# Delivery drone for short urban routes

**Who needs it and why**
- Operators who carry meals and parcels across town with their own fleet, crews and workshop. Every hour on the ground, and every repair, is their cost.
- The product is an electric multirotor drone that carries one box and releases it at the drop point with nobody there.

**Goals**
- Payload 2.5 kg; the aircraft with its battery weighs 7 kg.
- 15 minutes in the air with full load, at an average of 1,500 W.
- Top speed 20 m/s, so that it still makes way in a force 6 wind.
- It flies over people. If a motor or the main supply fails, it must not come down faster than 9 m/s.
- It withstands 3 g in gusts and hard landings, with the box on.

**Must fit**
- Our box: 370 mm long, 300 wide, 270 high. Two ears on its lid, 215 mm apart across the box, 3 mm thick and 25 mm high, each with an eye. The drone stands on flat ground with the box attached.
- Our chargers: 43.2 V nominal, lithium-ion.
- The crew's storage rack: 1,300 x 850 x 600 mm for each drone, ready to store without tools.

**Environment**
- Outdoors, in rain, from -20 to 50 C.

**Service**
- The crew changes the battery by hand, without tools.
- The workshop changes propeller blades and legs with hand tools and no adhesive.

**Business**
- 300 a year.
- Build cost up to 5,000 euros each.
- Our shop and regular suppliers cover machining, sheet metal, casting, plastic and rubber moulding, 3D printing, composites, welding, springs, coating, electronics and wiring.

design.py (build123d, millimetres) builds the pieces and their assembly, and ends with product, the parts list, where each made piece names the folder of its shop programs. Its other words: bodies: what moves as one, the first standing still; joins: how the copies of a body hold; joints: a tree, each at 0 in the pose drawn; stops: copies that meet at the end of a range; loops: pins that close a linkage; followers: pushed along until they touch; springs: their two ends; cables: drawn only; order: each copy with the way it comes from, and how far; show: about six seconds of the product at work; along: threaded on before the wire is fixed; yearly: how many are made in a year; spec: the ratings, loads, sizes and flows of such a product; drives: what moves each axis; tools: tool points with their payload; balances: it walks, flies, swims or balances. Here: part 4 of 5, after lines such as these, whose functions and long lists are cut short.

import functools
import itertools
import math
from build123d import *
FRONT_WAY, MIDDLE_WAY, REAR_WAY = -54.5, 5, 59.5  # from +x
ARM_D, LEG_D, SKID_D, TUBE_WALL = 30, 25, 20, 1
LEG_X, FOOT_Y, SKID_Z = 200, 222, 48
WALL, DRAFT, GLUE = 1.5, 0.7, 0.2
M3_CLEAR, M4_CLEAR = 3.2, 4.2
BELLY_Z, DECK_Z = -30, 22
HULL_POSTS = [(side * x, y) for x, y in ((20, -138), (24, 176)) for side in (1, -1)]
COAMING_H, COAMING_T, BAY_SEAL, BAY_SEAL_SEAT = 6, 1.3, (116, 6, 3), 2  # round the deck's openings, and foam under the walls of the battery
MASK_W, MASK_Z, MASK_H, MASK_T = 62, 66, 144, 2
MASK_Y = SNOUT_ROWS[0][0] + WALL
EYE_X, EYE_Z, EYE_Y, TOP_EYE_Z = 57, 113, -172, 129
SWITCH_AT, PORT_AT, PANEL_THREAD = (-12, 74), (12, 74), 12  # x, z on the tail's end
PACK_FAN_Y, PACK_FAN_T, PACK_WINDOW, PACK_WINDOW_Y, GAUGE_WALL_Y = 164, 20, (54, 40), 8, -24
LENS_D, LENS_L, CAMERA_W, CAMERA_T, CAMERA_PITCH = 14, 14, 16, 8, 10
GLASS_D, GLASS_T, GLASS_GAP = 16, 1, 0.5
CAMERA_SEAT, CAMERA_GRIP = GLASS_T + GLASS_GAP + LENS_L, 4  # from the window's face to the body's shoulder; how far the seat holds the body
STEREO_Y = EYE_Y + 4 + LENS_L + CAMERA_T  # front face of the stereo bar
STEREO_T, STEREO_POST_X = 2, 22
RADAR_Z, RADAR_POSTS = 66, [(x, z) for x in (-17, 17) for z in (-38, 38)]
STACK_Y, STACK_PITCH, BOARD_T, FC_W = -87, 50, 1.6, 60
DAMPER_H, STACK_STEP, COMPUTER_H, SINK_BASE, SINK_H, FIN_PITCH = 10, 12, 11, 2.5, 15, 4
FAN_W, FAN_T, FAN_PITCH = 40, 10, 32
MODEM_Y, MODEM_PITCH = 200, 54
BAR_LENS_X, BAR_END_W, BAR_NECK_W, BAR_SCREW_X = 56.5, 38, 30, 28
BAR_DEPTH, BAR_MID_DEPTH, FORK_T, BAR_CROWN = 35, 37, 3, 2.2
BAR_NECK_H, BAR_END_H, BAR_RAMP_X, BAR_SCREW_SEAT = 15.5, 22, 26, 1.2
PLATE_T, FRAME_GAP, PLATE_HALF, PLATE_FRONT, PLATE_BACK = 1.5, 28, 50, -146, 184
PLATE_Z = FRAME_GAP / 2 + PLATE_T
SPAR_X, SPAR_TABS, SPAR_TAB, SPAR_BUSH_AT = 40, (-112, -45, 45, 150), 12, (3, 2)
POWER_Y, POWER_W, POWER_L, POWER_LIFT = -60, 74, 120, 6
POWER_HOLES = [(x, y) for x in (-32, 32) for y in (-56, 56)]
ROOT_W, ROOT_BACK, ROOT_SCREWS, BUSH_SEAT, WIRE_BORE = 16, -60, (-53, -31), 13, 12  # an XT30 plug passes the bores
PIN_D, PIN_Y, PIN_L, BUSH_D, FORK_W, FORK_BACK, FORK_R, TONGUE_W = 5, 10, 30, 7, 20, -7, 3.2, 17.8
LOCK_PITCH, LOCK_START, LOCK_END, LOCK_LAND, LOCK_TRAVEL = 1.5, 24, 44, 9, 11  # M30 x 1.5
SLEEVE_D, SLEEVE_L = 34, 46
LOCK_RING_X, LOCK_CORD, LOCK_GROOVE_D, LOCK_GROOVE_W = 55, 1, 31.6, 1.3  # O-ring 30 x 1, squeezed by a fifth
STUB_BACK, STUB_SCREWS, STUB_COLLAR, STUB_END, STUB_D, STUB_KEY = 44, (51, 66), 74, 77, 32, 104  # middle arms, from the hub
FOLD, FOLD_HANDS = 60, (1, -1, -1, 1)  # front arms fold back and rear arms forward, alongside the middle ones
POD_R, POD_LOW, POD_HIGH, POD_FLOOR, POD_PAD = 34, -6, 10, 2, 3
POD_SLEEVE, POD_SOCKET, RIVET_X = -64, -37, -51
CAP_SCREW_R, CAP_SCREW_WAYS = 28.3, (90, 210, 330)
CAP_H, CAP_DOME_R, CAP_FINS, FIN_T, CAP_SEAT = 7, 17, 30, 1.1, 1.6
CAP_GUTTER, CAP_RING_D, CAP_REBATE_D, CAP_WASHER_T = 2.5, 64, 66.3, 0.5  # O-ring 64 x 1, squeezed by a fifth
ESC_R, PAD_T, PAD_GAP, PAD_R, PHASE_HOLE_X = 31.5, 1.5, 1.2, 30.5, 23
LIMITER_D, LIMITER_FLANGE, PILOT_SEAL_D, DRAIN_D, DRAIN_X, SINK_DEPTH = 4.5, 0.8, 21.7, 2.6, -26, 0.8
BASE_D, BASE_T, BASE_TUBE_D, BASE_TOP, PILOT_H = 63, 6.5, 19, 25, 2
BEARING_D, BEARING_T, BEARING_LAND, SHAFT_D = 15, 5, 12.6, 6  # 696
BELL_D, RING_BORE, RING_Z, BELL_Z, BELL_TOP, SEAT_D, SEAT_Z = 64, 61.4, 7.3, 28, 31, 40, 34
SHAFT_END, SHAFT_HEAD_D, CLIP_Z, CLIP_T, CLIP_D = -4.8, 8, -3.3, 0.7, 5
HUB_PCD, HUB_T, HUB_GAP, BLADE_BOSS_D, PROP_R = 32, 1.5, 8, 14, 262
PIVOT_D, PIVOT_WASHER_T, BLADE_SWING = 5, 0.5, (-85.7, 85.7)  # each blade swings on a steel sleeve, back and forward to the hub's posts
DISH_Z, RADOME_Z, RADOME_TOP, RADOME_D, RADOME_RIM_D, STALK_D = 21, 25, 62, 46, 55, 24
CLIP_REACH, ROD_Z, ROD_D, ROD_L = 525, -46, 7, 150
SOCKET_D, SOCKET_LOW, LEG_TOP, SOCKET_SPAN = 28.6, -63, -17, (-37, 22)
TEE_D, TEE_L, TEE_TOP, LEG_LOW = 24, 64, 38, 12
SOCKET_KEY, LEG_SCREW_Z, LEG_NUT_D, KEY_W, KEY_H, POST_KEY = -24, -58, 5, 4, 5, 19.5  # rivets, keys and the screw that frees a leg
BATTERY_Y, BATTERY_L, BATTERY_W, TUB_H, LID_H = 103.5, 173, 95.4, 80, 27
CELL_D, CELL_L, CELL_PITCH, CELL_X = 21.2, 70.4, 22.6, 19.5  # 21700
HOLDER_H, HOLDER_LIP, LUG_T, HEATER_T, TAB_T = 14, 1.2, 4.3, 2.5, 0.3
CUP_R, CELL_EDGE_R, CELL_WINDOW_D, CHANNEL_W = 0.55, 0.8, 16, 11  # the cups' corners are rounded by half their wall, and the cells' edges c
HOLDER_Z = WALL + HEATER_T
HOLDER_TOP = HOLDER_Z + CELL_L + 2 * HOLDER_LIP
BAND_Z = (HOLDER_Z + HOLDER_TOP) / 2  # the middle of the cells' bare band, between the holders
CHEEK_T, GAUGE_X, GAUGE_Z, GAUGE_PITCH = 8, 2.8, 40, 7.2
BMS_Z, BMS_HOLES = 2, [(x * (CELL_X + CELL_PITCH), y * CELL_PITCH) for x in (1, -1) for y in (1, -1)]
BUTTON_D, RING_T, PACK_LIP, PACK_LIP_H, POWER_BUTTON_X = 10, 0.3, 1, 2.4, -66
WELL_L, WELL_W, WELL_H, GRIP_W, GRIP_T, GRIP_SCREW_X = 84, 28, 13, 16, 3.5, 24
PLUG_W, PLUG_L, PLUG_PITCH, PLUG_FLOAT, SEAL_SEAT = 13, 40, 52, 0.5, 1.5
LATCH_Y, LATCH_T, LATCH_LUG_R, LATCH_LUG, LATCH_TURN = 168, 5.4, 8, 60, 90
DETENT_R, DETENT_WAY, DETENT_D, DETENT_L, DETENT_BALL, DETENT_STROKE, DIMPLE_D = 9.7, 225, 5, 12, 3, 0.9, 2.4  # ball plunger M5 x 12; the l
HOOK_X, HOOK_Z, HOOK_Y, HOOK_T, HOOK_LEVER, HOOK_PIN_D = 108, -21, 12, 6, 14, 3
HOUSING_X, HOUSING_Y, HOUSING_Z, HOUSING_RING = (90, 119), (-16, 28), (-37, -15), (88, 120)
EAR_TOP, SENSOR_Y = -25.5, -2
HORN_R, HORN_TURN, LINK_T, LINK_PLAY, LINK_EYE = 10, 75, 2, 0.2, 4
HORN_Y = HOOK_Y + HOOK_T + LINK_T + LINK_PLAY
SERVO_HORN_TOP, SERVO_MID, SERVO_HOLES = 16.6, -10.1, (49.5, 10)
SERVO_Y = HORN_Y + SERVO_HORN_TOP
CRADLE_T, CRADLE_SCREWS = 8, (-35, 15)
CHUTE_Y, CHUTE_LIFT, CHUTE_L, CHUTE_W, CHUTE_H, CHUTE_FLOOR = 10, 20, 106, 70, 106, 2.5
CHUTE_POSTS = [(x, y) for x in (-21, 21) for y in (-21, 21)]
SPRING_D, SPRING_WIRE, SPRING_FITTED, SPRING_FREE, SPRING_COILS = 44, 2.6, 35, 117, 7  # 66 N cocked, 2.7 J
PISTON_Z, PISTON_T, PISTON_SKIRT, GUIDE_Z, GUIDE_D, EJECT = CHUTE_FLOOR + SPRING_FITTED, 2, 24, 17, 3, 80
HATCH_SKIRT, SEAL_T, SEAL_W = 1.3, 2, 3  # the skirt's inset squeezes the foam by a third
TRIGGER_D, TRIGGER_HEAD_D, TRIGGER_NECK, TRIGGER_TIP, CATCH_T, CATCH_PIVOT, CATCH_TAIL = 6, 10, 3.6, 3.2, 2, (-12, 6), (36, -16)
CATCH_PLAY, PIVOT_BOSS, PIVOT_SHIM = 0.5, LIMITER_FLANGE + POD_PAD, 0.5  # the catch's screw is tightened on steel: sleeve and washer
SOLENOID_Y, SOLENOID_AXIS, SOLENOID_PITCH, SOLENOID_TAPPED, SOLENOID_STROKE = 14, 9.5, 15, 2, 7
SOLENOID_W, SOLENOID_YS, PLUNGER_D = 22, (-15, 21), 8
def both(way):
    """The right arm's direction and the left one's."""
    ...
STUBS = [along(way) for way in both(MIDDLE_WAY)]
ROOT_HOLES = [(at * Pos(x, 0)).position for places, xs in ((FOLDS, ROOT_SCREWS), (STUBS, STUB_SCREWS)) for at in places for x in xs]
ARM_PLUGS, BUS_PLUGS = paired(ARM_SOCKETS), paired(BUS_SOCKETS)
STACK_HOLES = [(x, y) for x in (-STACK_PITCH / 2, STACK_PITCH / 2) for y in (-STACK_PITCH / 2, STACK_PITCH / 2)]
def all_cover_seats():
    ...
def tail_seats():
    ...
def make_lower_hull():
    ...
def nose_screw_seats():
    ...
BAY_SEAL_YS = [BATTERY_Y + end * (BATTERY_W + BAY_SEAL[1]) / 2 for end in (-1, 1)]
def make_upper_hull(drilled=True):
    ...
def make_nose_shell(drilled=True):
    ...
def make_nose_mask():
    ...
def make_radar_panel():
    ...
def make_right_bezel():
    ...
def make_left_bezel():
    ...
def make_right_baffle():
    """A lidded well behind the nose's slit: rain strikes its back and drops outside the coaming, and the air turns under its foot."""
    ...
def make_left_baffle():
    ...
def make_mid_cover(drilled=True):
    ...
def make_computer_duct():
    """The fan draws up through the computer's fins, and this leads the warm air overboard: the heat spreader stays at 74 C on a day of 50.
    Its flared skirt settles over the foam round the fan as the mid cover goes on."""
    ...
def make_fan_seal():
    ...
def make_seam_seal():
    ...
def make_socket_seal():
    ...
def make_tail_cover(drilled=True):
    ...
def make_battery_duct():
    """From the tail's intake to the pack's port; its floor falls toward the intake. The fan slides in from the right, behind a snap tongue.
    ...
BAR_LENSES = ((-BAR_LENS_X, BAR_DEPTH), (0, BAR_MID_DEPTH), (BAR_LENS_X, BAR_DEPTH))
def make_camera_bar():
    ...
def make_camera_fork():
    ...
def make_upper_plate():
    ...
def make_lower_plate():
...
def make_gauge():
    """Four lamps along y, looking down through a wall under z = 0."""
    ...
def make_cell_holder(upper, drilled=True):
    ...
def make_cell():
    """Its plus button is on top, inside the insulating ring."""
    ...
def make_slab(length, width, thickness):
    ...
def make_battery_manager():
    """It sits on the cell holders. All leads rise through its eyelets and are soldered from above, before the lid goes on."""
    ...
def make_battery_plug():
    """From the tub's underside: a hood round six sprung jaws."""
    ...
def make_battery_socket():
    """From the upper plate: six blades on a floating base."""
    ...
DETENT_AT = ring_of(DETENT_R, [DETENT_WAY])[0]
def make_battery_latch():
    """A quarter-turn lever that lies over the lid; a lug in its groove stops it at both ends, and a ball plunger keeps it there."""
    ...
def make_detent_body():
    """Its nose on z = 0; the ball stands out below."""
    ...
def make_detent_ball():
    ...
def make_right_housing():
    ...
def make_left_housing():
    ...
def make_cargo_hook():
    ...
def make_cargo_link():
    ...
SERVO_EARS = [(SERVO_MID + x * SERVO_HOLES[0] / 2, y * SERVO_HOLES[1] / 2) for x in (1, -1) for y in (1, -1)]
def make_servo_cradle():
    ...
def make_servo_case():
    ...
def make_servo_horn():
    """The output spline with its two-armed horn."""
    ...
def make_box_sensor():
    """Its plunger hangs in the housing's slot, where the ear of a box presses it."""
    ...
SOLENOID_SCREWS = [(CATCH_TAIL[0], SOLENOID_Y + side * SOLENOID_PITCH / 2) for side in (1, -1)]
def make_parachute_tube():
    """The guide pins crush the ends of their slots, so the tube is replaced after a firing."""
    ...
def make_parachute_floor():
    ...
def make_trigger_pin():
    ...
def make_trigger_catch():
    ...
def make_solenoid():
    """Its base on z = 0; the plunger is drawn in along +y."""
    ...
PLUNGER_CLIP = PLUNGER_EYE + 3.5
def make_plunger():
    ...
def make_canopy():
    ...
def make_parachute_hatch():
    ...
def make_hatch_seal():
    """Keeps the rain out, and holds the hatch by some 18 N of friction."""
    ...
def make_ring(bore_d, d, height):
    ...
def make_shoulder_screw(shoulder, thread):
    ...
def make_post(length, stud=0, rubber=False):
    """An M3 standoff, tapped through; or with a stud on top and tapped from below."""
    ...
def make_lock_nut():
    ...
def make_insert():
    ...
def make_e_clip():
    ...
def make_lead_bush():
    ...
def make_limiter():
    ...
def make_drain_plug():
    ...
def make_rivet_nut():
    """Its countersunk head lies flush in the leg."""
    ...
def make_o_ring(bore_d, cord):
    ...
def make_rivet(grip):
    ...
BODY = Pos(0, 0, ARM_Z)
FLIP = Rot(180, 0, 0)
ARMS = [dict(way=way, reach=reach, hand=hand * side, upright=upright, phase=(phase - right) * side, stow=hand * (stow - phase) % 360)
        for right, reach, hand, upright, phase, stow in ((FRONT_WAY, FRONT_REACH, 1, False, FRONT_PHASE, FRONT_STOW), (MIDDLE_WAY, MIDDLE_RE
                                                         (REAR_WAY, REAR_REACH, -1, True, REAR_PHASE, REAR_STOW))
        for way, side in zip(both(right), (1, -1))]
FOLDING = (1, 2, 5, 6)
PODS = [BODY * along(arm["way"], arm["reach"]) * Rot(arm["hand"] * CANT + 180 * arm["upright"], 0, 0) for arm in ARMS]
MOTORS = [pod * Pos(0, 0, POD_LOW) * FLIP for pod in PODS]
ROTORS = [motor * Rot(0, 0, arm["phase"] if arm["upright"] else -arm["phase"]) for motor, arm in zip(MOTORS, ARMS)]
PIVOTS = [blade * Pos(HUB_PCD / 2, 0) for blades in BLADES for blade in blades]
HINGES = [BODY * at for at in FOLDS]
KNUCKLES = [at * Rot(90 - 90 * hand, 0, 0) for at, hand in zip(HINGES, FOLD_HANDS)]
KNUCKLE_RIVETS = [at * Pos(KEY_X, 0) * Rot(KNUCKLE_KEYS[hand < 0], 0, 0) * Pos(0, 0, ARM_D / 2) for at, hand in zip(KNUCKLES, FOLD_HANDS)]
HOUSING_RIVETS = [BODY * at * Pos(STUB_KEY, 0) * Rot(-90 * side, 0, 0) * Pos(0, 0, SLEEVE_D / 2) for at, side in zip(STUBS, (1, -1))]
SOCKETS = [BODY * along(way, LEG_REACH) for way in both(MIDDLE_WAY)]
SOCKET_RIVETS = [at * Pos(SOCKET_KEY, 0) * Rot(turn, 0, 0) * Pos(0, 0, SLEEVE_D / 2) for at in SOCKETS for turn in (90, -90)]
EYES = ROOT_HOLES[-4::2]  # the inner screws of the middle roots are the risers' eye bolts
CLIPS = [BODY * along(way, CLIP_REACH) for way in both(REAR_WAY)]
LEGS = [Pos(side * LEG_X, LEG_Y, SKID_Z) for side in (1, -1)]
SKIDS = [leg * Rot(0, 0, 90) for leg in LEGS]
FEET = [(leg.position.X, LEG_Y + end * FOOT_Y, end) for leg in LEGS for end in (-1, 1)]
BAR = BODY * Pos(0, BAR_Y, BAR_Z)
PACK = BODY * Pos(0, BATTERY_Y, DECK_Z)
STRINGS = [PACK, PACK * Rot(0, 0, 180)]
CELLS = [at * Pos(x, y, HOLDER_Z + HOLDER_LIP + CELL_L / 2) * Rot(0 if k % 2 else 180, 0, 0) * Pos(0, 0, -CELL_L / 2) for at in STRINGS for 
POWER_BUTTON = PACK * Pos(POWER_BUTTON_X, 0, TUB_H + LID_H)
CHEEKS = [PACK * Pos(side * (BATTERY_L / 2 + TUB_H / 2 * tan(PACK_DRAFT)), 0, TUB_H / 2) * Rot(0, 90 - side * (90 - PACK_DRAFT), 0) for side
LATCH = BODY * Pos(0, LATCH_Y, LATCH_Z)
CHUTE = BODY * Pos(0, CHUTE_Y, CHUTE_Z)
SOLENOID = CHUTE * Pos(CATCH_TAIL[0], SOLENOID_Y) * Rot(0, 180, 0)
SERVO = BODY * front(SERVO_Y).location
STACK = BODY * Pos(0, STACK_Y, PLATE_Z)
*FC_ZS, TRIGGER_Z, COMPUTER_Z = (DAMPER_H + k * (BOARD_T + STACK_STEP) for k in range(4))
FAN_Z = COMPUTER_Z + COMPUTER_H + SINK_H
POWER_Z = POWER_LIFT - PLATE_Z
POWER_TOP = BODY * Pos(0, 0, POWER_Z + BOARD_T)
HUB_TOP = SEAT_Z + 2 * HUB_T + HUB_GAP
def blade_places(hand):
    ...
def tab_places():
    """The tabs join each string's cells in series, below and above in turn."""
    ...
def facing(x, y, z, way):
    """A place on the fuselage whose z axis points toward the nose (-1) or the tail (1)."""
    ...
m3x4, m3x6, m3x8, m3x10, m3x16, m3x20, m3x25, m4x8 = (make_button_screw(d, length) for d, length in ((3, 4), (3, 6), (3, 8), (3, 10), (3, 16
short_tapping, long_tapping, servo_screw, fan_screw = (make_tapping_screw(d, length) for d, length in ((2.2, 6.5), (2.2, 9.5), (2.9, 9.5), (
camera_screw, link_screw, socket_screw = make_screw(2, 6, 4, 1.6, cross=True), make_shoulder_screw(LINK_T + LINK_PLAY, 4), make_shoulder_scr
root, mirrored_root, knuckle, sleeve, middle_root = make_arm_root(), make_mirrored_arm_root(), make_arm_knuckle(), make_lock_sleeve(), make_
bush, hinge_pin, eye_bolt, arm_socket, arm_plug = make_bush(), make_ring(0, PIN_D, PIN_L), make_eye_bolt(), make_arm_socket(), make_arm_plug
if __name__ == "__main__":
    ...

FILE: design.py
    front_tube, rear_tube, collar = make_arm_tube(FRONT_TUBE, FRONT_HOLES), make_arm_tube(REAR_TUBE, REAR_HOLES), make_knuckle_collar()
    rivet, knuckle_rivet, housing_rivet, leg_nut = make_rivet(3), make_rivet(2.5), make_rivet(4.5), make_rivet_nut()
    lock_ring, lead_bush, grommet = make_o_ring(ARM_D, LOCK_CORD), make_lead_bush(), make_lead_grommet()
    pod, lamp, cap, controller, thermal_pad = make_motor_pod(), make_pod_lamp(), make_pod_cap(), make_motor_controller(), make_thermal_pad()
    limiter, pilot_seal, phase_plug, phase_header, drain_plug = make_limiter(), make_o_ring(BASE_TUBE_D, 1), make_phase_plug(), make_phase_header(), make_drain_plug()
    cap_seal, cap_washer = make_o_ring(CAP_RING_D, 1), make_ring(2.2, 5, CAP_WASHER_T)
    base, stator, magnet_ring, bell, shaft, e_clip = make_motor_base(), make_stator(), make_magnet_ring(), make_motor_bell(), make_motor_shaft(), make_e_clip()
    outer_ring, inner_ring, shaft_washer = make_ring(9.4, BEARING_D, BEARING_T), make_ring(SHAFT_D, 8.9, BEARING_T), make_ring(6.2, 8.8, 0.6)
    hub_plate, hub_post, left_blade, right_blade = make_hub_plate(), make_ring(M3_CLEAR, 6, HUB_GAP), make_clockwise_blade(), make_anticlockwise_blade()
    pivot_sleeve, pivot_washer = make_ring(M3_CLEAR, PIVOT_D, HUB_GAP), make_ring(PIVOT_D + 0.2, 10, PIVOT_WASHER_T)
    antenna_base, radome, antenna, aerial_clip, aerial = make_antenna_base(), make_radome(), make_satellite_antenna(), make_aerial_clip(), make_aerial()
    socket, tee, skid, post, foot = make_leg_socket(), make_skid_tee(), make_skid_tube(), make_foot_post(), make_foot_pad()
    spar, hull_post, clinch_post, damper, stud_post, top_post, chute_post = make_frame_spar(), make_post(FRAME_GAP), make_ring(3, 4.2, POWER_LIFT), make_post(DAMPER_H, 6, True), make_post(STACK_STEP, 6), make_post(STACK_STEP), make_post(CHUTE_LIFT)
    flight_controller, camera, glass, hook, link, box_sensor = make_flight_controller(), make_camera(), make_ring(0, GLASS_D, GLASS_T), make_cargo_hook(), make_cargo_link(), make_box_sensor()
    lower_holder, upper_holder, cell_ring = make_cell_holder(upper=False), make_cell_holder(upper=True), make_ring(BUTTON_D + 1, CELL_D - 2 * CELL_EDGE_R, RING_T)
    cell, tab, heater, cheek, gauge = make_cell(), make_slab(CELL_PITCH + 8, 8, TAB_T), make_slab(66, 86, HEATER_T), make_battery_cheek(), make_gauge()
    bay_seal, hook_pin, guide_pin, panel_nut = make_slab(*BAY_SEAL), make_ring(0, HOOK_PIN_D, 20), make_ring(0, GUIDE_D, 10), make_panel_nut()
    assembly = Compound(children=[
        BODY * Pos(0, 0, -PLATE_Z) * make_lower_plate(),  # Lower plate-1
        BODY * Pos(0, 0, PLATE_Z - PLATE_T) * make_upper_plate(),  # Upper plate-1
        *[BODY * Plane.YZ.offset(side * SPAR_X - PLATE_T / 2).location * spar for side in (1, -1)],  # Frame spar
        *[BODY * Pos(x, y, -FRAME_GAP / 2) * hull_post for x, y in HULL_POSTS],  # Frame post
        *[BODY * Pos(p) * Rot(turn, 0, 0) * Pos(0, 0, PLATE_Z) * m4x8 for turn in (180, 0) for p in ROOT_HOLES if turn or p not in EYES],  # Root screw, thread lock
        *[BODY * Pos(p.X, p.Y, PLATE_Z) * eye_bolt for p in EYES],  # Riser eye bolt
        BODY * make_lower_hull(),  # Lower hull-1
        BODY * make_upper_hull(),  # Upper hull-1
        *[BODY * Pos(x, y, BELLY_Z - FORK_T * (y < 0)) * FLIP * m3x25 for x, y in HULL_POSTS],  # Belly screw
        *[BODY * Pos(x, y, DECK_Z) * m3x16 for x, y in HULL_POSTS],  # Deck screw
        BODY * make_nose_shell(),  # Nose shell-1
        BODY * make_nose_mask(),  # Nose mask-1
        BODY * make_radar_panel(),  # Radar panel-1
        BODY * make_right_bezel(),  # Right bezel-1
        BODY * make_left_bezel(),  # Left bezel-1
        BODY * make_right_baffle(),  # Right rain baffle-1
        BODY * make_left_baffle(),  # Left rain baffle-1
        BODY * make_mid_cover(),  # Mid cover-1
        BODY * make_computer_duct(),  # Computer duct-1
        BODY * make_seam_seal(),  # Seam seal-1
        BODY * make_socket_seal(),  # Socket seal-1
        *[BODY * Pos(0, y, DECK_Z - BAY_SEAL_SEAT) * bay_seal for y in BAY_SEAL_YS],  # Bay seal
        BODY * make_tail_cover(),  # Tail cover-1
        BODY * make_battery_duct(),  # Battery duct-1
        facing(0, PACK_FAN_Y, DECK_Z + BAND_Z, 1) * make_fan(PACK_FAN_T),  # Battery fan-1
        *[BODY * seat.location * short_tapping for seat in nose_screw_seats() + all_cover_seats()],  # Cover screw
        BODY * tail_seats()[0].location * make_push_switch(poles=2),  # Safety switch-1
        BODY * tail_seats()[1].location * make_service_port(),  # Service port-1
        *[BODY * seat.offset(-WALL - 2).location * panel_nut for seat in tail_seats()],  # Panel nut
        POWER_BUTTON * Pos(0, 0, -WALL - 2) * panel_nut,  # Panel nut-3
        facing(0, MASK_Y + MASK_T + 4, RADAR_Z, 1) * make_radar(),  # Radar-1
        *[facing(x, MASK_Y + MASK_T + 4 + BOARD_T, RADAR_Z + z, 1) * short_tapping for x, z in RADAR_POSTS],  # Radar screw
        facing(0, STEREO_Y, EYE_Z, 1) * make_stereo_bar(),  # Stereo bar-1
        *[facing(side * STEREO_POST_X, STEREO_Y + STEREO_T, EYE_Z, 1) * short_tapping for side in (1, -1)],  # Stereo bar screw
        *[facing(x, y, z, -1) * camera for x, y, z in ((EYE_X, EYE_Y + 4, EYE_Z), (-EYE_X, EYE_Y + 4, EYE_Z), (0, MASK_Y + CAMERA_SEAT - LENS_L, TOP_EYE_Z))],  # Camera
        *[BAR * Pos(x, 0, CAMERA_SEAT - LENS_L - depth) * FLIP * camera for x, depth in BAR_LENSES],  # Camera
        *[facing(side * EYE_X + k * CAMERA_PITCH / 2, STEREO_Y + STEREO_T, EYE_Z, 1) * camera_screw for side in (1, -1) for k in (1, -1)],  # Camera screw
        *[facing(x, y, z, 1) * glass for x, y, z in ((EYE_X, EYE_Y + 2, EYE_Z), (-EYE_X, EYE_Y + 2, EYE_Z), (0, MASK_Y, TOP_EYE_Z))],  # Camera window
        *[BAR * Pos(x, 0, -depth) * glass for x, depth in BAR_LENSES],  # Camera window
        BAR * make_camera_bar(),  # Camera bar-1
        BODY * make_camera_fork(),  # Camera fork-1
        *[BAR * Pos(side * BAR_SCREW_X, 0, BAR_SCREW_SEAT) * short_tapping for side in (1, -1)],  # Camera bar screw
        *[BODY * Pos(x, POWER_Y + y, -PLATE_Z) * clinch_post for x, y in POWER_HOLES],  # Clinch standoff
        BODY * Pos(0, POWER_Y, POWER_Z) * make_power_board(),  # Power board-1
        *[BODY * Pos(x, POWER_Y + y, POWER_Z + BOARD_T) * m3x6 for x, y in POWER_HOLES],  # Power board screw
        *[POWER_TOP * at * arm_socket for at in ARM_PLUGS],  # Arm socket
        *[POWER_TOP * at * arm_plug for at in ARM_PLUGS],  # Arm plug
        *[STACK * Pos(x, y) * damper for x, y in STACK_HOLES],  # Stack damper
        *[STACK * Pos(x, y, -PLATE_T) * FLIP * m3x6 for x, y in STACK_HOLES],  # Damper screw, thread lock
        *[STACK * Pos(0, 0, z) * flight_controller for z in FC_ZS],  # Flight controller
        STACK * Pos(0, 0, TRIGGER_Z) * make_parachute_trigger(),  # Parachute trigger-1
        *[STACK * Pos(x, y, z + BOARD_T) * stud_post for z in FC_ZS for x, y in STACK_HOLES],  # Stack stud post
        *[STACK * Pos(x, y, TRIGGER_Z + BOARD_T) * top_post for x, y in STACK_HOLES],  # Stack top post
        STACK * Pos(0, 0, COMPUTER_Z) * make_computer(),  # Vision computer-1
        STACK * Pos(0, 0, COMPUTER_Z + COMPUTER_H) * make_heat_sink(),  # Heat sink-1
        *[STACK * Pos(x, y, COMPUTER_Z + COMPUTER_H + SINK_BASE) * m3x20 for x, y in STACK_HOLES],  # Stack screw
        STACK * Pos(0, 0, FAN_Z) * make_fan(),  # Fan-1
        STACK * Pos(0, 0, FAN_Z + FAN_T - SEAL_W - 0.5) * make_fan_seal(),  # Fan seal-1
        *[STACK * Pos(k * FAN_PITCH / 2, k * FAN_PITCH / 2, FAN_Z + FAN_T) * fan_screw for k in (1, -1)],  # Fan screw
        BODY * Pos(0, MODEM_Y, DECK_Z) * make_modem(),  # Modem-1
        *[BODY * Pos(side * MODEM_PITCH / 2, MODEM_Y, DECK_Z + WALL) * short_tapping for side in (1, -1)],  # Modem screw
        *[at * root for at, hand in zip(HINGES, FOLD_HANDS) if hand > 0],  # Arm root
        *[at * mirrored_root for at, hand in zip(HINGES, FOLD_HANDS) if hand < 0],  # Mirrored arm root
        *[at * Pos(0, PIN_Y) * Rot(turn, 0, 0) * Pos(0, 0, -FORK_W / 2) * bush for at in KNUCKLES for turn in (0, 180)],  # Hinge bush
        *[at * Pos(0, PIN_Y, -PIN_L / 2) * hinge_pin for at in KNUCKLES],  # Hinge pin
        *[at * knuckle for at in KNUCKLES],  # Arm knuckle
        *[at * collar for at in KNUCKLES],  # Knuckle collar
        *[at * knuckle_rivet for at in KNUCKLE_RIVETS],  # Knuckle rivet
        *[at * sleeve for at in HINGES],  # Lock sleeve
        *[at * Plane.YZ.offset(LOCK_RING_X).location * lock_ring for at in HINGES],  # Lock ring
        *[BODY * at * middle_root for at in STUBS],  # Middle root
        *[at * Pos(x, 0) * Rot(0, turn, 0) * lead_bush for at in HINGES for x, turn in ((ROOT_BACK, -90), (FORK_BACK, 90))],  # Lead bush
        *[BODY * at * Pos(STUB_BACK, 0) * Rot(0, -90, 0) * lead_bush for at in STUBS],  # Lead bush
        *[BODY * Pos(side * (SPAR_X + PLATE_T / 2), *SPAR_BUSH_AT) * Rot(0, side * 90, 0) * lead_bush for side in (1, -1)],  # Lead bush
        *[at * front_tube for at in PODS[:2]],  # Front arm tube
        PODS[2] * make_arm_tube(MIDDLE_TUBE, MIDDLE_HOLES[1]),  # Middle arm tube-1
        PODS[3] * make_arm_tube(MIDDLE_TUBE, MIDDLE_HOLES[-1]),  # Left middle arm tube-1
        *[at * rear_tube for at in PODS[4:]],  # Rear arm tube
        *[at * Plane.YZ.offset(POD_SOCKET + 1).location * grommet for at in PODS],  # Lead grommet
        *[at * pod for at in PODS],  # Motor pod

        *[PODS[n - 1] * Pos(RIVET_X, 0, SLEEVE_D / 2) * rivet for n in FOLDING],  # Pod rivet
        *[at * lamp for at in PODS],  # Pod lamp
        *[at * Pos(0, 0, ESC_Z + BOARD_T) * FLIP * controller for at in PODS],  # Motor controller
        *[at * phase_header for at in PODS],  # Phase header
        *[at * phase_plug for at in PODS],  # Phase plug
        *[at * Pos(0, 0, POD_HIGH - PAD_GAP) * thermal_pad for at in PODS],  # Thermal pad
        *[at * Pos(0, 0, POD_HIGH) * cap for at in PODS],  # Pod cap
        *[at * Pos(0, 0, POD_HIGH - SINK_DEPTH / 2) * cap_seal for at in PODS],  # Cap seal
        *[at * Pos(x, y, POD_HIGH + CAP_SEAT) * cap_washer for at in PODS for x, y in CAP_SCREWS],  # Sealing washer
        *[at * Pos(x, y, POD_HIGH + CAP_SEAT + CAP_WASHER_T) * long_tapping for at in PODS for x, y in CAP_SCREWS],  # Cap screw
        *[at * (Pos(DRAIN_X, 0, POD_LOW) * FLIP if arm["upright"] else Pos(-CAP_SCREW_R, 0, POD_HIGH + CAP_SEAT)) * drain_plug for at, arm in zip(PODS, ARMS)],  # Drain plug
        *[at * Pos(0, 0, POD_LOW + SINK_DEPTH / 2) * pilot_seal for at in PODS],  # Pilot seal
        *[at * Pos(x, y, POD_LOW + POD_PAD) * limiter for at in PODS for x, y in MOTOR_SCREWS],  # Compression limiter
        *[at * Pos(x, y, POD_LOW + POD_PAD + LIMITER_FLANGE) * m3x10 for at in PODS for x, y in MOTOR_SCREWS],  # Motor screw, thread lock
        *[at * base for at in MOTORS],  # Motor base
        *[at * stator for at in MOTORS],  # Motor stator
        *[at * Pos(0, 0, z) * outer_ring for at in MOTORS for z in (-PILOT_H, BASE_TOP - BEARING_T)],  # Bearing outer ring
        *[at * Pos(0, 0, z) * inner_ring for at in MOTORS for z in (-PILOT_H, BASE_TOP - BEARING_T)],  # Bearing inner ring
        *[at * magnet_ring for at in ROTORS],  # Magnet ring
        *[at * bell for at in ROTORS],  # Motor bell
        *[at * shaft for at in ROTORS],  # Motor shaft
        *[at * Pos(0, 0, CLIP_Z + CLIP_T) * shaft_washer for at in ROTORS],  # Preload washer
        *[at * Pos(0, 0, CLIP_Z) * e_clip for at in ROTORS],  # Shaft clip
        *[at * Pos(0, 0, z) * hub_plate for at in ROTORS for z in (SEAT_Z, HUB_TOP - HUB_T)],  # Hub plate
        *[at * Pos(x, y, SEAT_Z + HUB_T) * hub_post for at in ROTORS for x, y in HUB_HOLES[1::2]],  # Hub post
        *[at * Pos(0, 0, -HUB_GAP / 2) * pivot_sleeve for at in PIVOTS],  # Pivot sleeve
        *[at * Pos(0, 0, HUB_GAP / 2 - PIVOT_WASHER_T) * pivot_washer for at in PIVOTS],  # Thrust washer
        *[at * Pos(0, 0, -HUB_GAP / 2) * pivot_washer for at in PIVOTS],  # Blade spring washer
        *[at * Pos(x, y, HUB_TOP) * m3x16 for at in ROTORS for x, y in HUB_HOLES],  # Hub screw
        *[at * right_blade for at in blade_places(1)],  # Anticlockwise propeller blade
        *[at * left_blade for at in blade_places(-1)],  # Clockwise propeller blade
        *[at * Pos(RIVET_X, 0) * antenna_base for at in PODS[2:4]],  # Antenna base
        *[at * Pos(RIVET_X, 0, RADOME_Z - 1) * antenna for at in PODS[2:4]],  # Satellite antenna
        *[at * Pos(RIVET_X, 0) * radome for at in PODS[2:4]],  # Radome
        *[at * aerial_clip for at in CLIPS],  # Aerial clip
        *[at * Pos(-10, 0, ROD_Z) * Rot(0, 90, 0) * aerial for at in CLIPS],  # Aerial
        *[at * socket for at in SOCKETS],  # Leg socket
        *[at * rivet for at in SOCKET_RIVETS],  # Socket rivet
        LEGS[0] * Pos(0, 0, LEG_LOW) * make_leg_tube(1),  # Leg tube-1
        LEGS[1] * Pos(0, 0, LEG_LOW) * make_leg_tube(-1),  # Left leg tube-1
        *[at * LEG_SCREW_SEAT.offset((LEG_D - SOCKET_D) / 2).location * leg_nut for at in SOCKETS],  # Leg nut
        *[at * LEG_SCREW_SEAT.location * m3x8 for at in SOCKETS],  # Leg screw
        *[at * tee for at in SKIDS],  # Skid tee
        *[at * skid for at in SKIDS],  # Skid tube
        *[at * Pos(x, 0, -TEE_D / 2) * FLIP * rivet for at in SKIDS for x in SKID_HOLES],  # Skid rivet
        *[Pos(x, y, SKID_Z) * Rot(0, 0, -90 * end) * post for x, y, end in FEET],  # Foot post
        *[Pos(x, y) * foot for x, y, _ in FEET],  # Foot pad
        PACK * make_battery_tub(),  # Battery tub-1
        PACK * Pos(0, 0, TUB_H) * make_battery_lid(),  # Battery lid-1
        PACK * Pos(0, 0, TUB_H + LID_H) * make_battery_grip(),  # Battery grip-1
        *[PACK * Pos(side * GRIP_SCREW_X, 0, TUB_H + LID_H + GRIP_T - 1) * servo_screw for side in (1, -1)],  # Grip screw
        POWER_BUTTON * make_push_switch(poles=1),  # Power button-1
        *[at * cheek for at in CHEEKS],  # Battery cheek
        *[at * Pos(GAUGE_X, 2.7 - BATTERY_W / 2) * Rot(-90, 0, 0) * gauge for at in CHEEKS],  # Battery gauge
        *[at * Pos(CELL_X + CELL_PITCH, 0, WALL) * heater for at in STRINGS],  # Battery heater
        *[at * Pos(0, 0, HOLDER_Z) * lower_holder for at in STRINGS],  # Lower cell holder
        *[at * Pos(0, 0, HOLDER_TOP) * FLIP * upper_holder for at in STRINGS],  # Upper cell holder
        *[at * cell for at in CELLS],  # Cell
        *[at * Pos(0, 0, CELL_L - RING_T) * cell_ring for at in CELLS],  # Cell insulator
        *[at * tab for at in tab_places()],  # Cell tab
        *[PACK * seat.location * short_tapping for seat in pack_seats()],  # Holder screw
        PACK * Pos(0, 0, TUB_H + BMS_Z) * make_battery_manager(),  # Battery manager-1
        *[PACK * Pos(x, y, TUB_H + BMS_Z + BOARD_T) * short_tapping for x, y in BMS_HOLES],  # Manager screw
        PACK * make_battery_plug(),  # Battery plug-1
        BODY * Pos(0, BATTERY_Y, PLATE_Z) * make_battery_socket(),  # Battery socket-1
        *[BODY * Pos(0, BATTERY_Y + side * PLUG_PITCH / 2, PLATE_Z) * FLIP * socket_screw for side in (1, -1)],  # Socket screw
        LATCH * make_battery_latch(),  # Battery latch-1
        LATCH * Pos(*DETENT_AT) * make_detent_body(),  # Detent body-1
        LATCH * Pos(*DETENT_AT) * make_detent_ball(),  # Detent ball-1
        LATCH * make_insert(),  # Latch insert-1
        LATCH * Pos(0, 0, LATCH_T) * make_ring(4.3, 9, 0.5),  # Latch washer-1
        LATCH * make_shoulder_screw(6, 5),  # Latch screw-1
        BODY * make_right_housing(),  # Right hook housing-1
        BODY * make_left_housing(),  # Left hook housing-1
        *[at * housing_rivet for at in HOUSING_RIVETS],  # Housing rivet
        *[BODY * Plane((side * HOOK_X, HOOK_Y + HOOK_T * (side > 0), HOOK_Z), x_dir=(side, 0, 0), z_dir=(0, -side, 0)).location * hook for side in (1, -1)],  # Cargo hook
        *[facing(side * HOOK_X, HOUSING_Y[1] - 22, HOOK_Z, 1) * hook_pin for side in (1, -1)],  # Hook pin
        *[BODY * Plane((side * HORN_R, HORN_Y - LINK_PLAY / 2, 0), x_dir=(side * (HOOK_X - HORN_R), 0, HOOK_Z + HOOK_LEVER), z_dir=(0, -1, 0)).location * link for side in (1, -1)],  # Cargo link
        *[facing(side * HORN_R, HORN_Y, 0, -1) * link_screw for side in (1, -1)],  # Link screw
        *[facing(side * HOOK_X, HOOK_Y + HOOK_T, HOOK_Z + HOOK_LEVER, 1) * link_screw for side in (1, -1)],  # Link screw
        *[BODY * Pos(side * (HOOK_X - 0.5), SENSOR_Y, EAR_TOP) * box_sensor for side in (1, -1)],  # Box sensor
        BODY * Pos(0, SERVO_Y) * make_servo_cradle(),  # Servo cradle-1
        SERVO * make_servo_case(),  # Cargo servo case-1
        SERVO * make_servo_horn(),  # Cargo servo horn-1
        *[SERVO * Pos(x, y, 2.5) * servo_screw for x, y in SERVO_EARS],  # Servo screw
        *[BODY * Pos(x, SERVO_Y + CRADLE_T / 2, -PLATE_Z) * FLIP * short_tapping for x in CRADLE_SCREWS],  # Cradle screw
        *[CHUTE * Pos(x, y, -CHUTE_LIFT) * chute_post for x, y in CHUTE_POSTS],  # Parachute anchor
        *[CHUTE * Pos(x, y, -CHUTE_LIFT - PLATE_T) * FLIP * m3x8 for x, y in CHUTE_POSTS],  # Anchor screw
        *[CHUTE * Pos(x, y, CHUTE_FLOOR) * m3x8 for x, y in CHUTE_POSTS],  # Anchor screw
        CHUTE * make_parachute_tube(),  # Parachute tube-1
        CHUTE * Pos(0, 0, CHUTE_FLOOR) * make_ring(SPRING_D - 2 * SPRING_WIRE, SPRING_D, SPRING_FITTED),  # Ejector spring-1
        CHUTE * make_parachute_floor(),  # Parachute floor-1
        CHUTE * make_trigger_pin(),  # Trigger pin-1
        *[CHUTE * Pos(side * (CHUTE_L / 2 - WALL - 7), 0, GUIDE_Z) * Rot(0, side * 90, 0) * guide_pin for side in (1, -1)],  # Guide pin
        CHUTE * make_canopy(),  # Parachute canopy-1
        BODY * make_parachute_hatch(),  # Parachute hatch-1
        BODY * make_hatch_seal(),  # Hatch seal-1
        CHUTE * Pos(0, 0, -CATCH_T) * make_trigger_catch(),  # Trigger catch-1
        CHUTE * Pos(*CATCH_PIVOT) * FLIP * make_shoulder_screw(CATCH_T + CATCH_PLAY, 10),  # Catch screw-1
        CHUTE * Pos(*CATCH_PIVOT, LIMITER_FLANGE) * FLIP * limiter,  # Catch sleeve-1
        CHUTE * Pos(*CATCH_PIVOT, PIVOT_BOSS) * make_ring(M3_CLEAR, 7, PIVOT_SHIM),  # Catch washer-1
        CHUTE * Pos(*CATCH_PIVOT, PIVOT_BOSS + PIVOT_SHIM) * make_lock_nut(),  # Catch nut-1
        SOLENOID * make_solenoid(),  # Solenoid frame-1
        SOLENOID * make_plunger(),  # Solenoid plunger-1
        SOLENOID * Pos(0, SOLENOID_YS[0], SOLENOID_AXIS) * Rot(90, 0, 0) * make_ring(PLUNGER_D + 1, PLUNGER_D + 1.8, SOLENOID_YS[0] - PLUNGER_CLIP),  # Solenoid spring-1
        *[CHUTE * Pos(x, y, CHUTE_FLOOR) * m3x4 for x, y in SOLENOID_SCREWS],  # Solenoid screw
    ])


# The product

def made(material, finish, **more):
    return {"material": material, "finish": finish, **more}


def bought(name, finish=None, grams=None, material=None, **more):
    return {"bought": name, **{key: value for key, value in (("finish", finish), ("grams", grams), ("material", material)) if value}, **more}


def thread(start, end, male=False, d=3, pitch=0.5):
    return {"male": male, "d": d, "pitch": pitch, "from": list(start), "to": list(end)}


def post_threads(length, stud=0):
    return [thread((0, 0, 0), (0, 0, length - 3 * bool(stud)))] + [thread((0, 0, length), (0, 0, length + stud), True)] * bool(stud)


def carbon_tube(d, length, drawing, work):
    """The shop cuts no carbon: the tubes' maker drills and notches each kind on a rotary axis, to a drawing of its own."""
    return bought(f"carbon fibre tube {d} x {d - 2 * TUBE_WALL}, {length} long, machined to drawing {drawing}: {work}; places to 0.1 mm and 0.3 deg, cut edges sealed",
                  "#3c3d42 plastic", round(math.pi * (d - TUBE_WALL) * TUBE_WALL * length * 0.00152), "carbon fibre")


def arm_tube(length, drawing, holes):
    listed = ", ".join(f"dia {d:g} at {POD_SOCKET - x:.1f} mm and {turn % 360} deg" for x, turn, d in holes)
    return carbon_tube(ARM_D, length, drawing, f"holes through one wall, from the motor's end and anticlockwise seen from it, {listed}")


def leg_tube(drawing, side):
    turn = both(MIDDLE_WAY)[side < 0]
    return carbon_tube(LEG_D, LEG_L, drawing, f"notches {KEY_NOTCH[0]:g} wide and {KEY_NOTCH[1]:g} deep, anticlockwise seen from the top, at 0 and 180 deg in the foot and at {(turn + 90) % 180} and {(turn + 90) % 180 + 180} deg in the top, "
                       f"and a hole dia {LEG_NUT_D}, countersunk to {LEG_NUT_D + 1}, at {LEG_TOP - LEG_SCREW_Z} mm from the top and {turn + 180} deg")


def shoulder_screw(shoulder, length, lock=", nylon patch"):
    return bought(f"hardened shoulder screw 4 x {shoulder:g}, M3 x {length}, zinc-nickel plated{lock}", "zinc steel", 1.2, "zinc-plated alloy steel", threads=[thread((0, 0, 0), (0, 0, -length), True)])


YELLOW, GREY, DARK, PALE = "#f2c318", "#3f4046", "#2e2f34", "#6c6d78"
SCREW = "black stainless steel"
MOTOR_KIT = "frameless outrunner motor 5610, 24 slots, 28 poles, 135 KV, 48 V, 600 W, sensorless"
SERVO_UNIT = "hobby servo standard 60 g, digital, 6 V, 2 N m, with potentiometer feedback and metal horn"
SOLENOID_UNIT = "pull solenoid 6 V, 8 W, frame 36 x 22 x 19, stroke 7"
DETENT_UNIT = "ball plunger M5 x 12, slot, stainless, 6 to 12 N"
BATTERY_CONNECTOR = "self-aligning blade battery connector, 6 poles, 90 A"

PIECES = {
    "Lower plate": made("aluminium 7075-T6", "black anodised aluminium"),
    "Upper plate": made("aluminium 7075-T6", "black anodised aluminium"),
    "Frame spar": made("aluminium 7075-T6", "black anodised aluminium"),
    "Lower hull": made("PC-ABS", f"{GREY} plastic"),
    "Upper hull": made("PC-ABS", f"{GREY} plastic"),
    "Nose shell": made("ASA", f"{YELLOW} plastic"),
    "Mid cover": made("ASA", f"{YELLOW} plastic"),
    "Tail cover": made("ASA", f"{YELLOW} plastic"),
    "Nose mask": made("PA12", f"{DARK} paint"),
    "Radar panel": made("PA12", f"{YELLOW} paint"),
    "Right bezel": made("PA12", f"{DARK} paint"),
    "Left bezel": made("PA12", f"{DARK} paint"),
    "Stereo bar": made("aluminium 7075-T6", "black anodised aluminium"),
    "Camera bar": made("PC-ABS", f"{GREY} plastic"),
    "Camera fork": made("PA12", f"{GREY} paint"),
    "Power board": made("FR4", "green"),
    "Flight controller": made("FR4", "green"),
    "Motor controller": made("FR4", "green"),
    "Parachute trigger": made("FR4", "green"),
    "Heat sink": made("aluminium 6063-T6", "black anodised aluminium"),
    "Arm root": made("aluminium 6061-T6", f"{GREY} anodised aluminium"),
    "Mirrored arm root": made("aluminium 6061-T6", f"{GREY} anodised aluminium"),
    "Arm knuckle": made("aluminium 6061-T6", f"{GREY} anodised aluminium", threads=[thread((LOCK_START, 0, 0), (LOCK_END, 0, 0), True, ARM_D, LOCK_PITCH)]),
    "Lock sleeve": made("aluminium 6061-T6", f"{GREY} anodised aluminium", threads=[thread((LOCK_START, 0, 0), (LOCK_START + LOCK_LAND, 0, 0), False, ARM_D, LOCK_PITCH)]),
    "Middle root": made("aluminium 6061-T6", f"{GREY} anodised aluminium"),
    "Motor pod": made("PA6-GF30", f"{GREY} plastic"),
    "Pod lamp": made("PC", f"{PALE} plastic"),
    "Pod cap": made("aluminium A380", f"{GREY} paint"),
    "Thermal pad": made("silicone", "grey silicone"),
    "Motor base": made("aluminium 6061-T6", f"{GREY} anodised aluminium"),
    "Motor bell": made("aluminium 6061-T6", f"{DARK} anodised aluminium"),
    "Motor shaft": made("stainless steel 420", "stainless steel"),
    "Hub plate": made("aluminium 7075-T6", "black anodised aluminium"),
    "Anticlockwise propeller blade": made("PA6-GF30", f"{GREY} plastic"),
    "Clockwise propeller blade": made("PA6-GF30", f"{GREY} plastic"),
    "Antenna base": made("PA12", f"{GREY} paint"),
    "Radome": made("ASA", f"{GREY} plastic"),
    "Aerial clip": made("PA12", f"{GREY} paint"),
    "Leg socket": made("PA6-GF30", f"{GREY} plastic"),
    "Skid tee": made("PA6-GF30", f"{GREY} plastic"),
    "Foot post": made("PA6-GF30", f"{GREY} plastic"),
    "Foot pad": made("rubber EPDM", "#55565e rubber"),
    "Battery tub": made("PC-ABS V0", f"{GREY} plastic"),
    "Battery lid": made("PC-ABS V0", "#4a4b52 plastic"),
    "Battery grip": made("PA12", f"{DARK} paint"),
    "Battery cheek": made("PA12", f"{PALE} paint"),
    "Lower cell holder": made("PC-ABS V0", "black plastic"),
    "Upper cell holder": made("PC-ABS V0", "black plastic"),
    "Battery latch": made("PA12", f"{DARK} paint"),
    "Right hook housing": made("PA12", f"{GREY} paint"),
    "Left hook housing": made("PA12", f"{GREY} paint"),
    "Cargo hook": made("aluminium 7075-T6", "black anodised aluminium"),
    "Cargo link": made("aluminium 7075-T6", "black anodised aluminium"),
    "Servo cradle": made("PA12", "grey plastic"),
    "Parachute tube": made("PC-ABS", "black plastic"),
    "Parachute floor": made("PA12", "grey plastic"),
    "Parachute hatch": made("PA12", f"{YELLOW} paint"),
    "Ejector spring": made("stainless steel 304", "stainless steel"),
    "Trigger pin": made("stainless steel 303", "stainless steel"),
    "Trigger catch": made("stainless steel 304", "dark grey ptfe coat"),
    "Lead grommet": made("rubber EPDM", "black rubber"),
    "Knuckle collar": made("aluminium 6061-T6", f"{GREY} anodised aluminium"),
    "Right rain baffle": made("PA12", "black plastic"),
    "Left rain baffle": made("PA12", "black plastic"),
    "Computer duct": made("PA12", "black plastic"),
    "Battery duct": made("PA12", "black plastic"),
}
for name, piece in PIECES.items():
    piece["folder"] = name.lower().replace(" ", "_")
PIECES |= {
    "Front arm tube": arm_tube(FRONT_TUBE, "CT-1", FRONT_HOLES),
    "Middle arm tube": arm_tube(MIDDLE_TUBE, "CT-2R", MIDDLE_HOLES[1]),
    "Left middle arm tube": arm_tube(MIDDLE_TUBE, "CT-2L", MIDDLE_HOLES[-1]),
    "Rear arm tube": arm_tube(REAR_TUBE, "CT-3", REAR_HOLES),
    "Leg tube": leg_tube("CT-4R", 1),
    "Left leg tube": leg_tube("CT-4L", -1),
    "Skid tube": carbon_tube(SKID_D, SKID_L, "CT-5", f"three holes dia {RIVET_HOLE:g} in line through one wall, in the middle and {SKID_HOLES[-1]:g} mm to each side"),
    "Motor stator": bought(MOTOR_KIT, "copper", 92, "electrical steel and enamelled copper"),
    "Magnet ring": bought(MOTOR_KIT, f"{DARK} paint", 52, "steel and neodymium magnets"),
    "Bearing outer ring": bought("BEARING 696"),
    "Bearing inner ring": bought("BEARING 696"),
    "Preload washer": bought("wave spring washer 6.2 x 8.8, 0.9 free, stainless", "stainless steel", 0.1, "stainless spring steel", flexible=True),
    "Shaft clip": bought("DIN6799 5"),
    "Hub post": bought("aluminium round spacer M3 x 8, plain, outside 6", "#55565e anodised aluminium", 0.4, "aluminium"),
    "Pivot sleeve": bought("precision spacer sleeve 3.2 x 5 x 8, stainless", "stainless steel", 0.7, "stainless steel 303"),
    "Thrust washer": bought("PTFE thrust washer 5.2 x 10 x 0.5", "white plastic", 0.06, "PTFE"),
    "Blade spring washer": bought("wave spring washer 5.2 x 10, 0.9 free, 40 N, stainless", "stainless steel", 0.1, "stainless spring steel", flexible=True),
    "Compression limiter": bought("flanged compression limiter M3, 4.5 x 3, knurled, aluminium", "aluminium", 0.13, "aluminium"),
    "Pilot seal": bought("ORING 19x1", "black rubber", material="rubber EPDM"),
    "Cap seal": bought(f"ORING {CAP_RING_D}x1", "black rubber", material="rubber EPDM"),
    "Sealing washer": bought("self-sealing nylon washer 2.2 x 5 x 0.5, with a lip that grips the shank", "black plastic", 0.01, "pa6"),
    "Drain plug": bought("silicone blanking plug for a 2.6 hole", "black silicone", 0.03, "silicone"),
    "Phase plug": bought("three-pole 2 mm bullet socket in a silicone grommet body, 20 A", "black silicone", 1.6, "silicone"),
    "Phase header": bought("three-pole 2 mm bullet header, surface mount, 20 A", "black plastic", 0.9, "pa6, glass-filled"),
    "Arm socket": bought("XT30UPB-M board connector, 2 poles, 15 A, 30 A peak", "yellow plastic", 0.8, "pa6"),
    "Arm plug": bought("XT30U-F cable connector, 2 poles, 15 A, 30 A peak, 16 AWG", "yellow plastic", 0.9, "pa6"),
    "Riser eye bolt": bought("collared eye bolt M4 x 8, stainless A4, nylon patch", "stainless steel", 5, "stainless steel A4", threads=[thread((0, 0, 0), (0, 0, -8), True, 4, 0.7)]),
    "Leg nut": bought("countersunk blind rivet nut M3, aluminium", "aluminium", 0.25, "aluminium", set=True, threads=[thread((0, 0, 0), (0, 0, -7))]),
    "Detent body": bought(DETENT_UNIT, "stainless steel", 1.3, "stainless steel 303", threads=[thread((0, 0, 0), (0, 0, DETENT_L), True, DETENT_D, -0.8)]),
    "Detent ball": bought(DETENT_UNIT, "stainless steel", 0.1, "hardened stainless steel"),
    "Hinge bush": bought("flanged plain bush 5 x 7 x 6, flange 10, acetal", "dark grey plastic", 0.22, "acetal (POM)"),
    "Hinge pin": bought("ISO2338 5x30", "stainless steel"),
    "Hook pin": bought("grooved pin 3 x 20, half-length taper grooves, ISO 8745", "stainless steel", 1.1, "stainless steel A1"),
    "Guide pin": bought("grooved pin 3 x 10, half-length reverse grooves, ISO 8741", "stainless steel", 0.55, "stainless steel A1"),
    "Lock ring": bought("ORING 30x1", "black rubber", material="rubber EPDM"),
    "Lead bush": bought("push-in cable bush with grip ribs, hole 13, bore 11.8", "black plastic", 0.15, "pa6"),
    **{name: bought("self-adhesive closed-cell EPDM foam tape 3 x 2", "black foam", 0.3, "foam") for name in ("Hatch seal", "Seam seal", "Socket seal")},
    "Bay seal": bought("self-adhesive closed-cell EPDM foam tape 6 x 3", "black foam", 0.3, "foam"),
    "Fan seal": bought("self-adhesive closed-cell EPDM foam tape 3 x 3", "black foam", 0.2, "foam"),
    **{name: bought("sealed blind rivet 4 x 8, low dome head, aluminium", "black anodised aluminium", 0.4, "aluminium", set=True) for name in ("Pod rivet", "Knuckle rivet", "Socket rivet", "Skid rivet")},
    "Housing rivet": bought("sealed blind rivet 4 x 9.5, low dome head, aluminium", "black anodised aluminium", 0.45, "aluminium", set=True),
    "Camera": bought("global-shutter camera module, M12 lens, 5 V 0.6 W", "black plastic", 7, "aluminium and glass", threads=[thread((side * CAMERA_PITCH / 2, 0, -LENS_L - CAMERA_T), (side * CAMERA_PITCH / 2, 0, 5 - LENS_L - CAMERA_T), d=2, pitch=0.4) for side in (1, -1)]),
    "Camera window": bought("coated glass window 16 x 1", "#14151a glass", 0.5, "glass"),
    "Radar": bought("77 GHz 4D radar module, CAN, 12 V 4 W", "dark grey plastic", 45, "FR4 and aluminium"),
    "Vision computer": bought("vision computer module with heat spreader, six camera inputs, 12 V 15 W", "aluminium", 75, "FR4 and aluminium"),
    "Fan": bought("axial fan 40 x 40 x 10, 12 V 1 W, 11 m3/h", "black plastic", 17, "pbt, glass-filled"),
    "Battery fan": bought("splash-proof axial fan 40 x 40 x 20, 12 V 2.8 W, 25 m3/h, 300 Pa, with a thermistor that stops it in air under 5 C", "black plastic", 38, "pbt, glass-filled"),
    "Modem": bought("cellular modem with data radio and identification beacon, 12 V 4 W", "aluminium", 32, "FR4 and aluminium"),
    "Satellite antenna": bought("helical GNSS antenna with RTK receiver, serial, with a second port for moving-base heading, 5 V 0.5 W", "green plastic", 18, "FR4"),
    "Aerial": bought("rod dipole aerial 7 x 150", f"{DARK} plastic", 7, "tpe"),
    "Safety switch": bought("sealed latching push switch, two poles, barrel M12 x 0.75, 36 V 2 A", "red plastic", 4, "pa6", threads=[thread((0, 0, 0), (0, 0, -10), True, PANEL_THREAD, 0.75)]),
    "Power button": bought("sealed momentary push switch, barrel M12 x 0.75, 36 V 2 A", "black plastic", 4, "pa6", threads=[thread((0, 0, 0), (0, 0, -10), True, PANEL_THREAD, 0.75)]),
    "Service port": bought("sealed USB-C panel socket, barrel M12 x 0.75", "black plastic", 4, "pa6", threads=[thread((0, 0, 0), (0, 0, -14), True, PANEL_THREAD, 0.75)]),
    "Panel nut": bought("thin hexagon nut M12 x 0.75, 14 across flats", "nickel", 1, "nickel-plated brass", threads=[thread((0, 0, 0), (0, 0, 2), False, PANEL_THREAD, 0.75)]),
    "Cell": bought("lithium-ion cell 21700, 3.6 V 5.3 Ah, 45 A", "blue plastic", 70, "steel"),
    "Cell insulator": bought("self-adhesive fish-paper ring for 21700 cells, 0.3 thick", "green card", 0.08, "card"),
    "Cell tab": bought("nickel-clad copper cell tab 8 x 0.3", "nickel", 0.6, "nickel-clad copper"),
    "Battery heater": bought("foam-backed heating mat 48 V 20 W with thermostat and thermal fuse", "orange silicone", 6, "silicone"),
    "Battery manager": bought("battery protection board for two 12S strings, 43.2 V 458 Wh, 90 A, with soft-start power switch, fuses, balancer and thermistors", "green plastic", 55, "FR4"),
    "Battery gauge": bought("four-lamp LED charge gauge, 5 V 0.1 W", "#58e07a plastic", 1, "FR4"),
    "Battery plug": bought(BATTERY_CONNECTOR + ", pack side", "black plastic", 14, "pa6, glass-filled"),
    "Battery socket": bought(BATTERY_CONNECTOR + ", aircraft side", "black plastic", 14, "pa6, glass-filled", threads=[thread((0, side * PLUG_PITCH / 2, 0), (0, side * PLUG_PITCH / 2, 6)) for side in (1, -1)]),
    "Cargo servo case": bought(SERVO_UNIT, "black plastic", 58, "pa6, glass-filled"),
    "Cargo servo horn": bought(SERVO_UNIT, "aluminium", 3, "aluminium", threads=[thread((side * HORN_R, 0, SERVO_HORN_TOP), (side * HORN_R, 0, SERVO_HORN_TOP - 4)) for side in (1, -1)]),
    "Box sensor": bought("sealed plunger microswitch 8 x 5, 12 V 0.1 A", "black plastic", 0.6, "pbt"),
    "Parachute canopy": bought("packed nylon parachute canopy, 4 m2, in its bag", "orange fabric", 130, "fabric"),
    "Solenoid frame": bought(SOLENOID_UNIT, "zinc steel", 58, "zinc steel", threads=[thread((0, side * SOLENOID_PITCH / 2, 0), (0, side * SOLENOID_PITCH / 2, SOLENOID_TAPPED)) for side in (1, -1)]),
    "Solenoid plunger": bought(SOLENOID_UNIT, "steel", 14, "nickel-plated steel"),
    "Solenoid spring": bought(SOLENOID_UNIT, "steel", 0.2, "spring steel", flexible=True),
    "Frame post": bought("hexagon standoff M3 x 28, female-female, aluminium", "aluminium", 1.4, "aluminium", threads=post_threads(FRAME_GAP)),

    "Parachute anchor": bought("hexagon standoff M3 x 20, female-female, aluminium", "aluminium", 1, "aluminium", threads=post_threads(CHUTE_LIFT)),
    "Stack top post": bought("hexagon standoff M3 x 12, female-female, aluminium", "aluminium", 0.6, "aluminium", threads=post_threads(STACK_STEP)),
    "Stack stud post": bought("male-female hexagon standoff M3 x 12 + 6, aluminium", "aluminium", 0.8, "aluminium", threads=post_threads(STACK_STEP, 6)),
    "Stack damper": bought("rubber buffer mount 8 x 10 M3, stud and tapped hole", "black rubber", 1.6, "rubber", threads=post_threads(DAMPER_H, 6)),
    "Clinch standoff": bought("STANDOFF M3x6"),
    "Latch insert": bought("INSERT M3x6"),
    "Latch washer": bought("wave spring washer 4.3 x 9, 1 free, 15 N, stainless", "stainless steel", 0.1, "stainless spring steel", flexible=True),
    "Catch sleeve": bought("flanged compression limiter M3, 4.5 x 3, knurled, hardened steel, zinc-nickel plated", "zinc steel", 0.38, "zinc-plated alloy steel"),
    "Catch washer": bought("ISO7089 M3"),
    "Catch nut": bought("ISO10511 M3"),
    "Latch screw": shoulder_screw(6, 5),
    "Link screw": shoulder_screw(LINK_T + LINK_PLAY, 4),
    "Socket screw": shoulder_screw(PLATE_T + LINK_PLAY, 4),
    "Catch screw": shoulder_screw(CATCH_T + CATCH_PLAY, 10, lock=""),
}
# Machine screws that name no thread lock are ordered with a nylon patch
for size, names in {"ISO7380 M4x8": ["Root screw, thread lock"], "ISO7380 M3x25": ["Belly screw"], "ISO7380 M3x20": ["Stack screw"], "ISO7380 M3x16": ["Deck screw", "Hub screw"],
                    "ISO7380 M3x10": ["Motor screw, thread lock"], "ISO7380 M3x8": ["Anchor screw", "Leg screw"], "ISO7380 M3x6": ["Power board screw", "Damper screw, thread lock"], "ISO7380 M3x4": ["Solenoid screw"],
                    "ISO7045 M2x6": ["Camera screw"], "TAPPING 2.2x9.5": ["Cap screw"], "TAPPING 2.9x9.5": ["Servo screw", "Grip screw"], "TAPPING 2.9x16": ["Fan screw"],
                    "TAPPING 2.2x6.5": ["Cover screw", "Radar screw", "Stereo bar screw", "Camera bar screw", "Modem screw", "Holder screw", "Manager screw", "Cradle screw"]}.items():
    PIECES |= {name: bought(size, SCREW, material="stainless steel A2") for name in names}


def copies(name, last, first=1):
    return [f"{name}-{k}" for k in range(first, last + 1)]


def share(name, n, each=1):
    """The nth set of copies."""
    return copies(name, n * each, (n - 1) * each + 1)


def ones(*names, n=1):
    return [f"{name}-{n}" for name in names]


def point(at, x=0, y=0, z=0):
    return [round(v, 3) for v in (at * Pos(x, y, z)).position]


def way(at, x=0, y=0, z=0):
    return [round(v, 5) for v in (at * Pos(x, y, z)).position - at.position]


def tube_of(n):
    return ("Front arm tube-1", "Front arm tube-2", "Middle arm tube-1", "Left middle arm tube-1", "Rear arm tube-1", "Rear arm tube-2")[n - 1]


ROOTS, LEG_TUBES = ("Arm root-1", "Mirrored arm root-1", "Mirrored arm root-2", "Arm root-2"), ones("Leg tube", "Left leg tube")


def blades_of(n):
    hand = ARMS[n - 1]["hand"]
    return share("Anticlockwise propeller blade" if hand > 0 else "Clockwise propeller blade", sum(arm["hand"] == hand for arm in ARMS[:n]), 3)


def rotor_of(n):
    return (ones("Magnet ring", "Motor bell", "Motor shaft", "Preload washer", "Shaft clip", n=n) + share("Bearing inner ring", n, 2) + share("Hub plate", n, 2)
            + [copy for name in ("Hub post", "Pivot sleeve", "Thrust washer", "Blade spring washer") for copy in share(name, n, 3)] + share("Hub screw", n, 6))


def folding_arm(n, k):
    return ([tube_of(n)] + ones("Arm knuckle", "Knuckle collar", "Hinge pin", "Pod rivet", "Knuckle rivet", n=k)
            + ones("Lead grommet", "Motor pod", "Pod lamp", "Motor controller", "Phase header", "Phase plug", "Drain plug", "Pilot seal", "Thermal pad", "Cap seal", "Pod cap", "Motor base", "Motor stator", n=n)
            + share("Cap screw", n, 3) + share("Sealing washer", n, 3) + share("Compression limiter", n, 4) + share("Motor screw, thread lock", n, 4) + share("Bearing outer ring", n, 2) + (ones("Aerial clip", "Aerial", n=n - 4) if n > 4 else []))


def carrier(n):
    return f"arm {n}" if n in FOLDING else "frame"


def put(names, source, travel=40):
    return {"put": [names] if isinstance(names, str) else names, "from": list(source), "travel": travel}


def group(name, first, steps, source, travel):
    return [{"group": name, "steps": [{"put": [first] if isinstance(first, str) else first}, *steps]}, put(f"@{name}", source, travel)]


UP, DOWN, FORE, AFT = (0, 0, 1), (0, 0, -1), (0, -1, 0), (0, 1, 0)
SIDES = ((1, 1), (2, -1))


def pod_steps(n):
    pod, motor = PODS[n - 1], MOTORS[n - 1]
    out, top, shaft_way = way(pod, x=1), way(pod, z=1), way(motor, z=1)
    inner, outer = share("Bearing inner ring", n, 2), share("Bearing outer ring", n, 2)
    bell_steps = [put(f"Motor shaft-{n}", shaft_way, 45), put(f"Magnet ring-{n}", top, 25)]
    motor_steps = [put([outer[0], inner[0]], top, 10), put([outer[1], inner[1]], shaft_way, 10), put(f"Motor stator-{n}", shaft_way, 25), *group(f"bell {n}", f"Motor bell-{n}", bell_steps, shaft_way, 45),
                   put(f"Preload washer-{n}", top, 10), put(f"Shaft clip-{n}", way(ROTORS[n - 1], x=-1), 12), put(f"Phase plug-{n}", top, 10)]
    upright = ARMS[n - 1]["upright"]  # the upper of the pod's two drains is plugged
    return [put(f"Motor pod-{n}", out), put(f"Pod lamp-{n}", out, 15), put(share("Compression limiter", n, 4), top, 20), put(ones("Pilot seal", *["Drain plug"] * upright, n=n), shaft_way, 15),
            *group(f"motor {n}", f"Motor base-{n}", motor_steps, shaft_way, 20), put(share("Motor screw, thread lock", n, 4), top, 25), {"put": [f"Lead grommet-{n}"], "path": [way(pod, x=6), way(pod, z=20)]},
            *group(f"controller {n}", f"Motor controller-{n}", [put(f"Phase header-{n}", shaft_way, 5)], top, 15), put(ones("Thermal pad", "Cap seal", n=n), top, 10), put(f"Pod cap-{n}", top, 10),
            put(share("Sealing washer", n, 3) + [f"Drain plug-{n}"] * (not upright), top, 10), put(share("Cap screw", n, 3), top, 15)]


def set_in(name, places, first=1):
    """Rivets and screws, each along its own axis."""
    return [put(f"{name}-{k}", way(at, z=1), 12) for k, at in enumerate(places, first)]


def folding_steps(n, k):
    out, top = way(HINGES[k - 1], x=1), way(PODS[n - 1], z=1)
    aerial = [put(f"Aerial clip-{n - 4}", out, 90), put(f"Aerial-{n - 4}", out, 30)] if n > 4 else []
    steps = [put(f"Lock sleeve-{k}", out, 85), put(f"Lock ring-{k}", out, 45), put(f"Knuckle collar-{k}", out, 55), put(tube_of(n), out), *set_in("Knuckle rivet", [KNUCKLE_RIVETS[k - 1]], k), *aerial, *pod_steps(n), put(f"Pod rivet-{k}", top, 12)]
    return [*group(f"folding arm {n}", f"Arm knuckle-{k}", steps, out, 40), put(f"Hinge pin-{k}", UP, 34)]
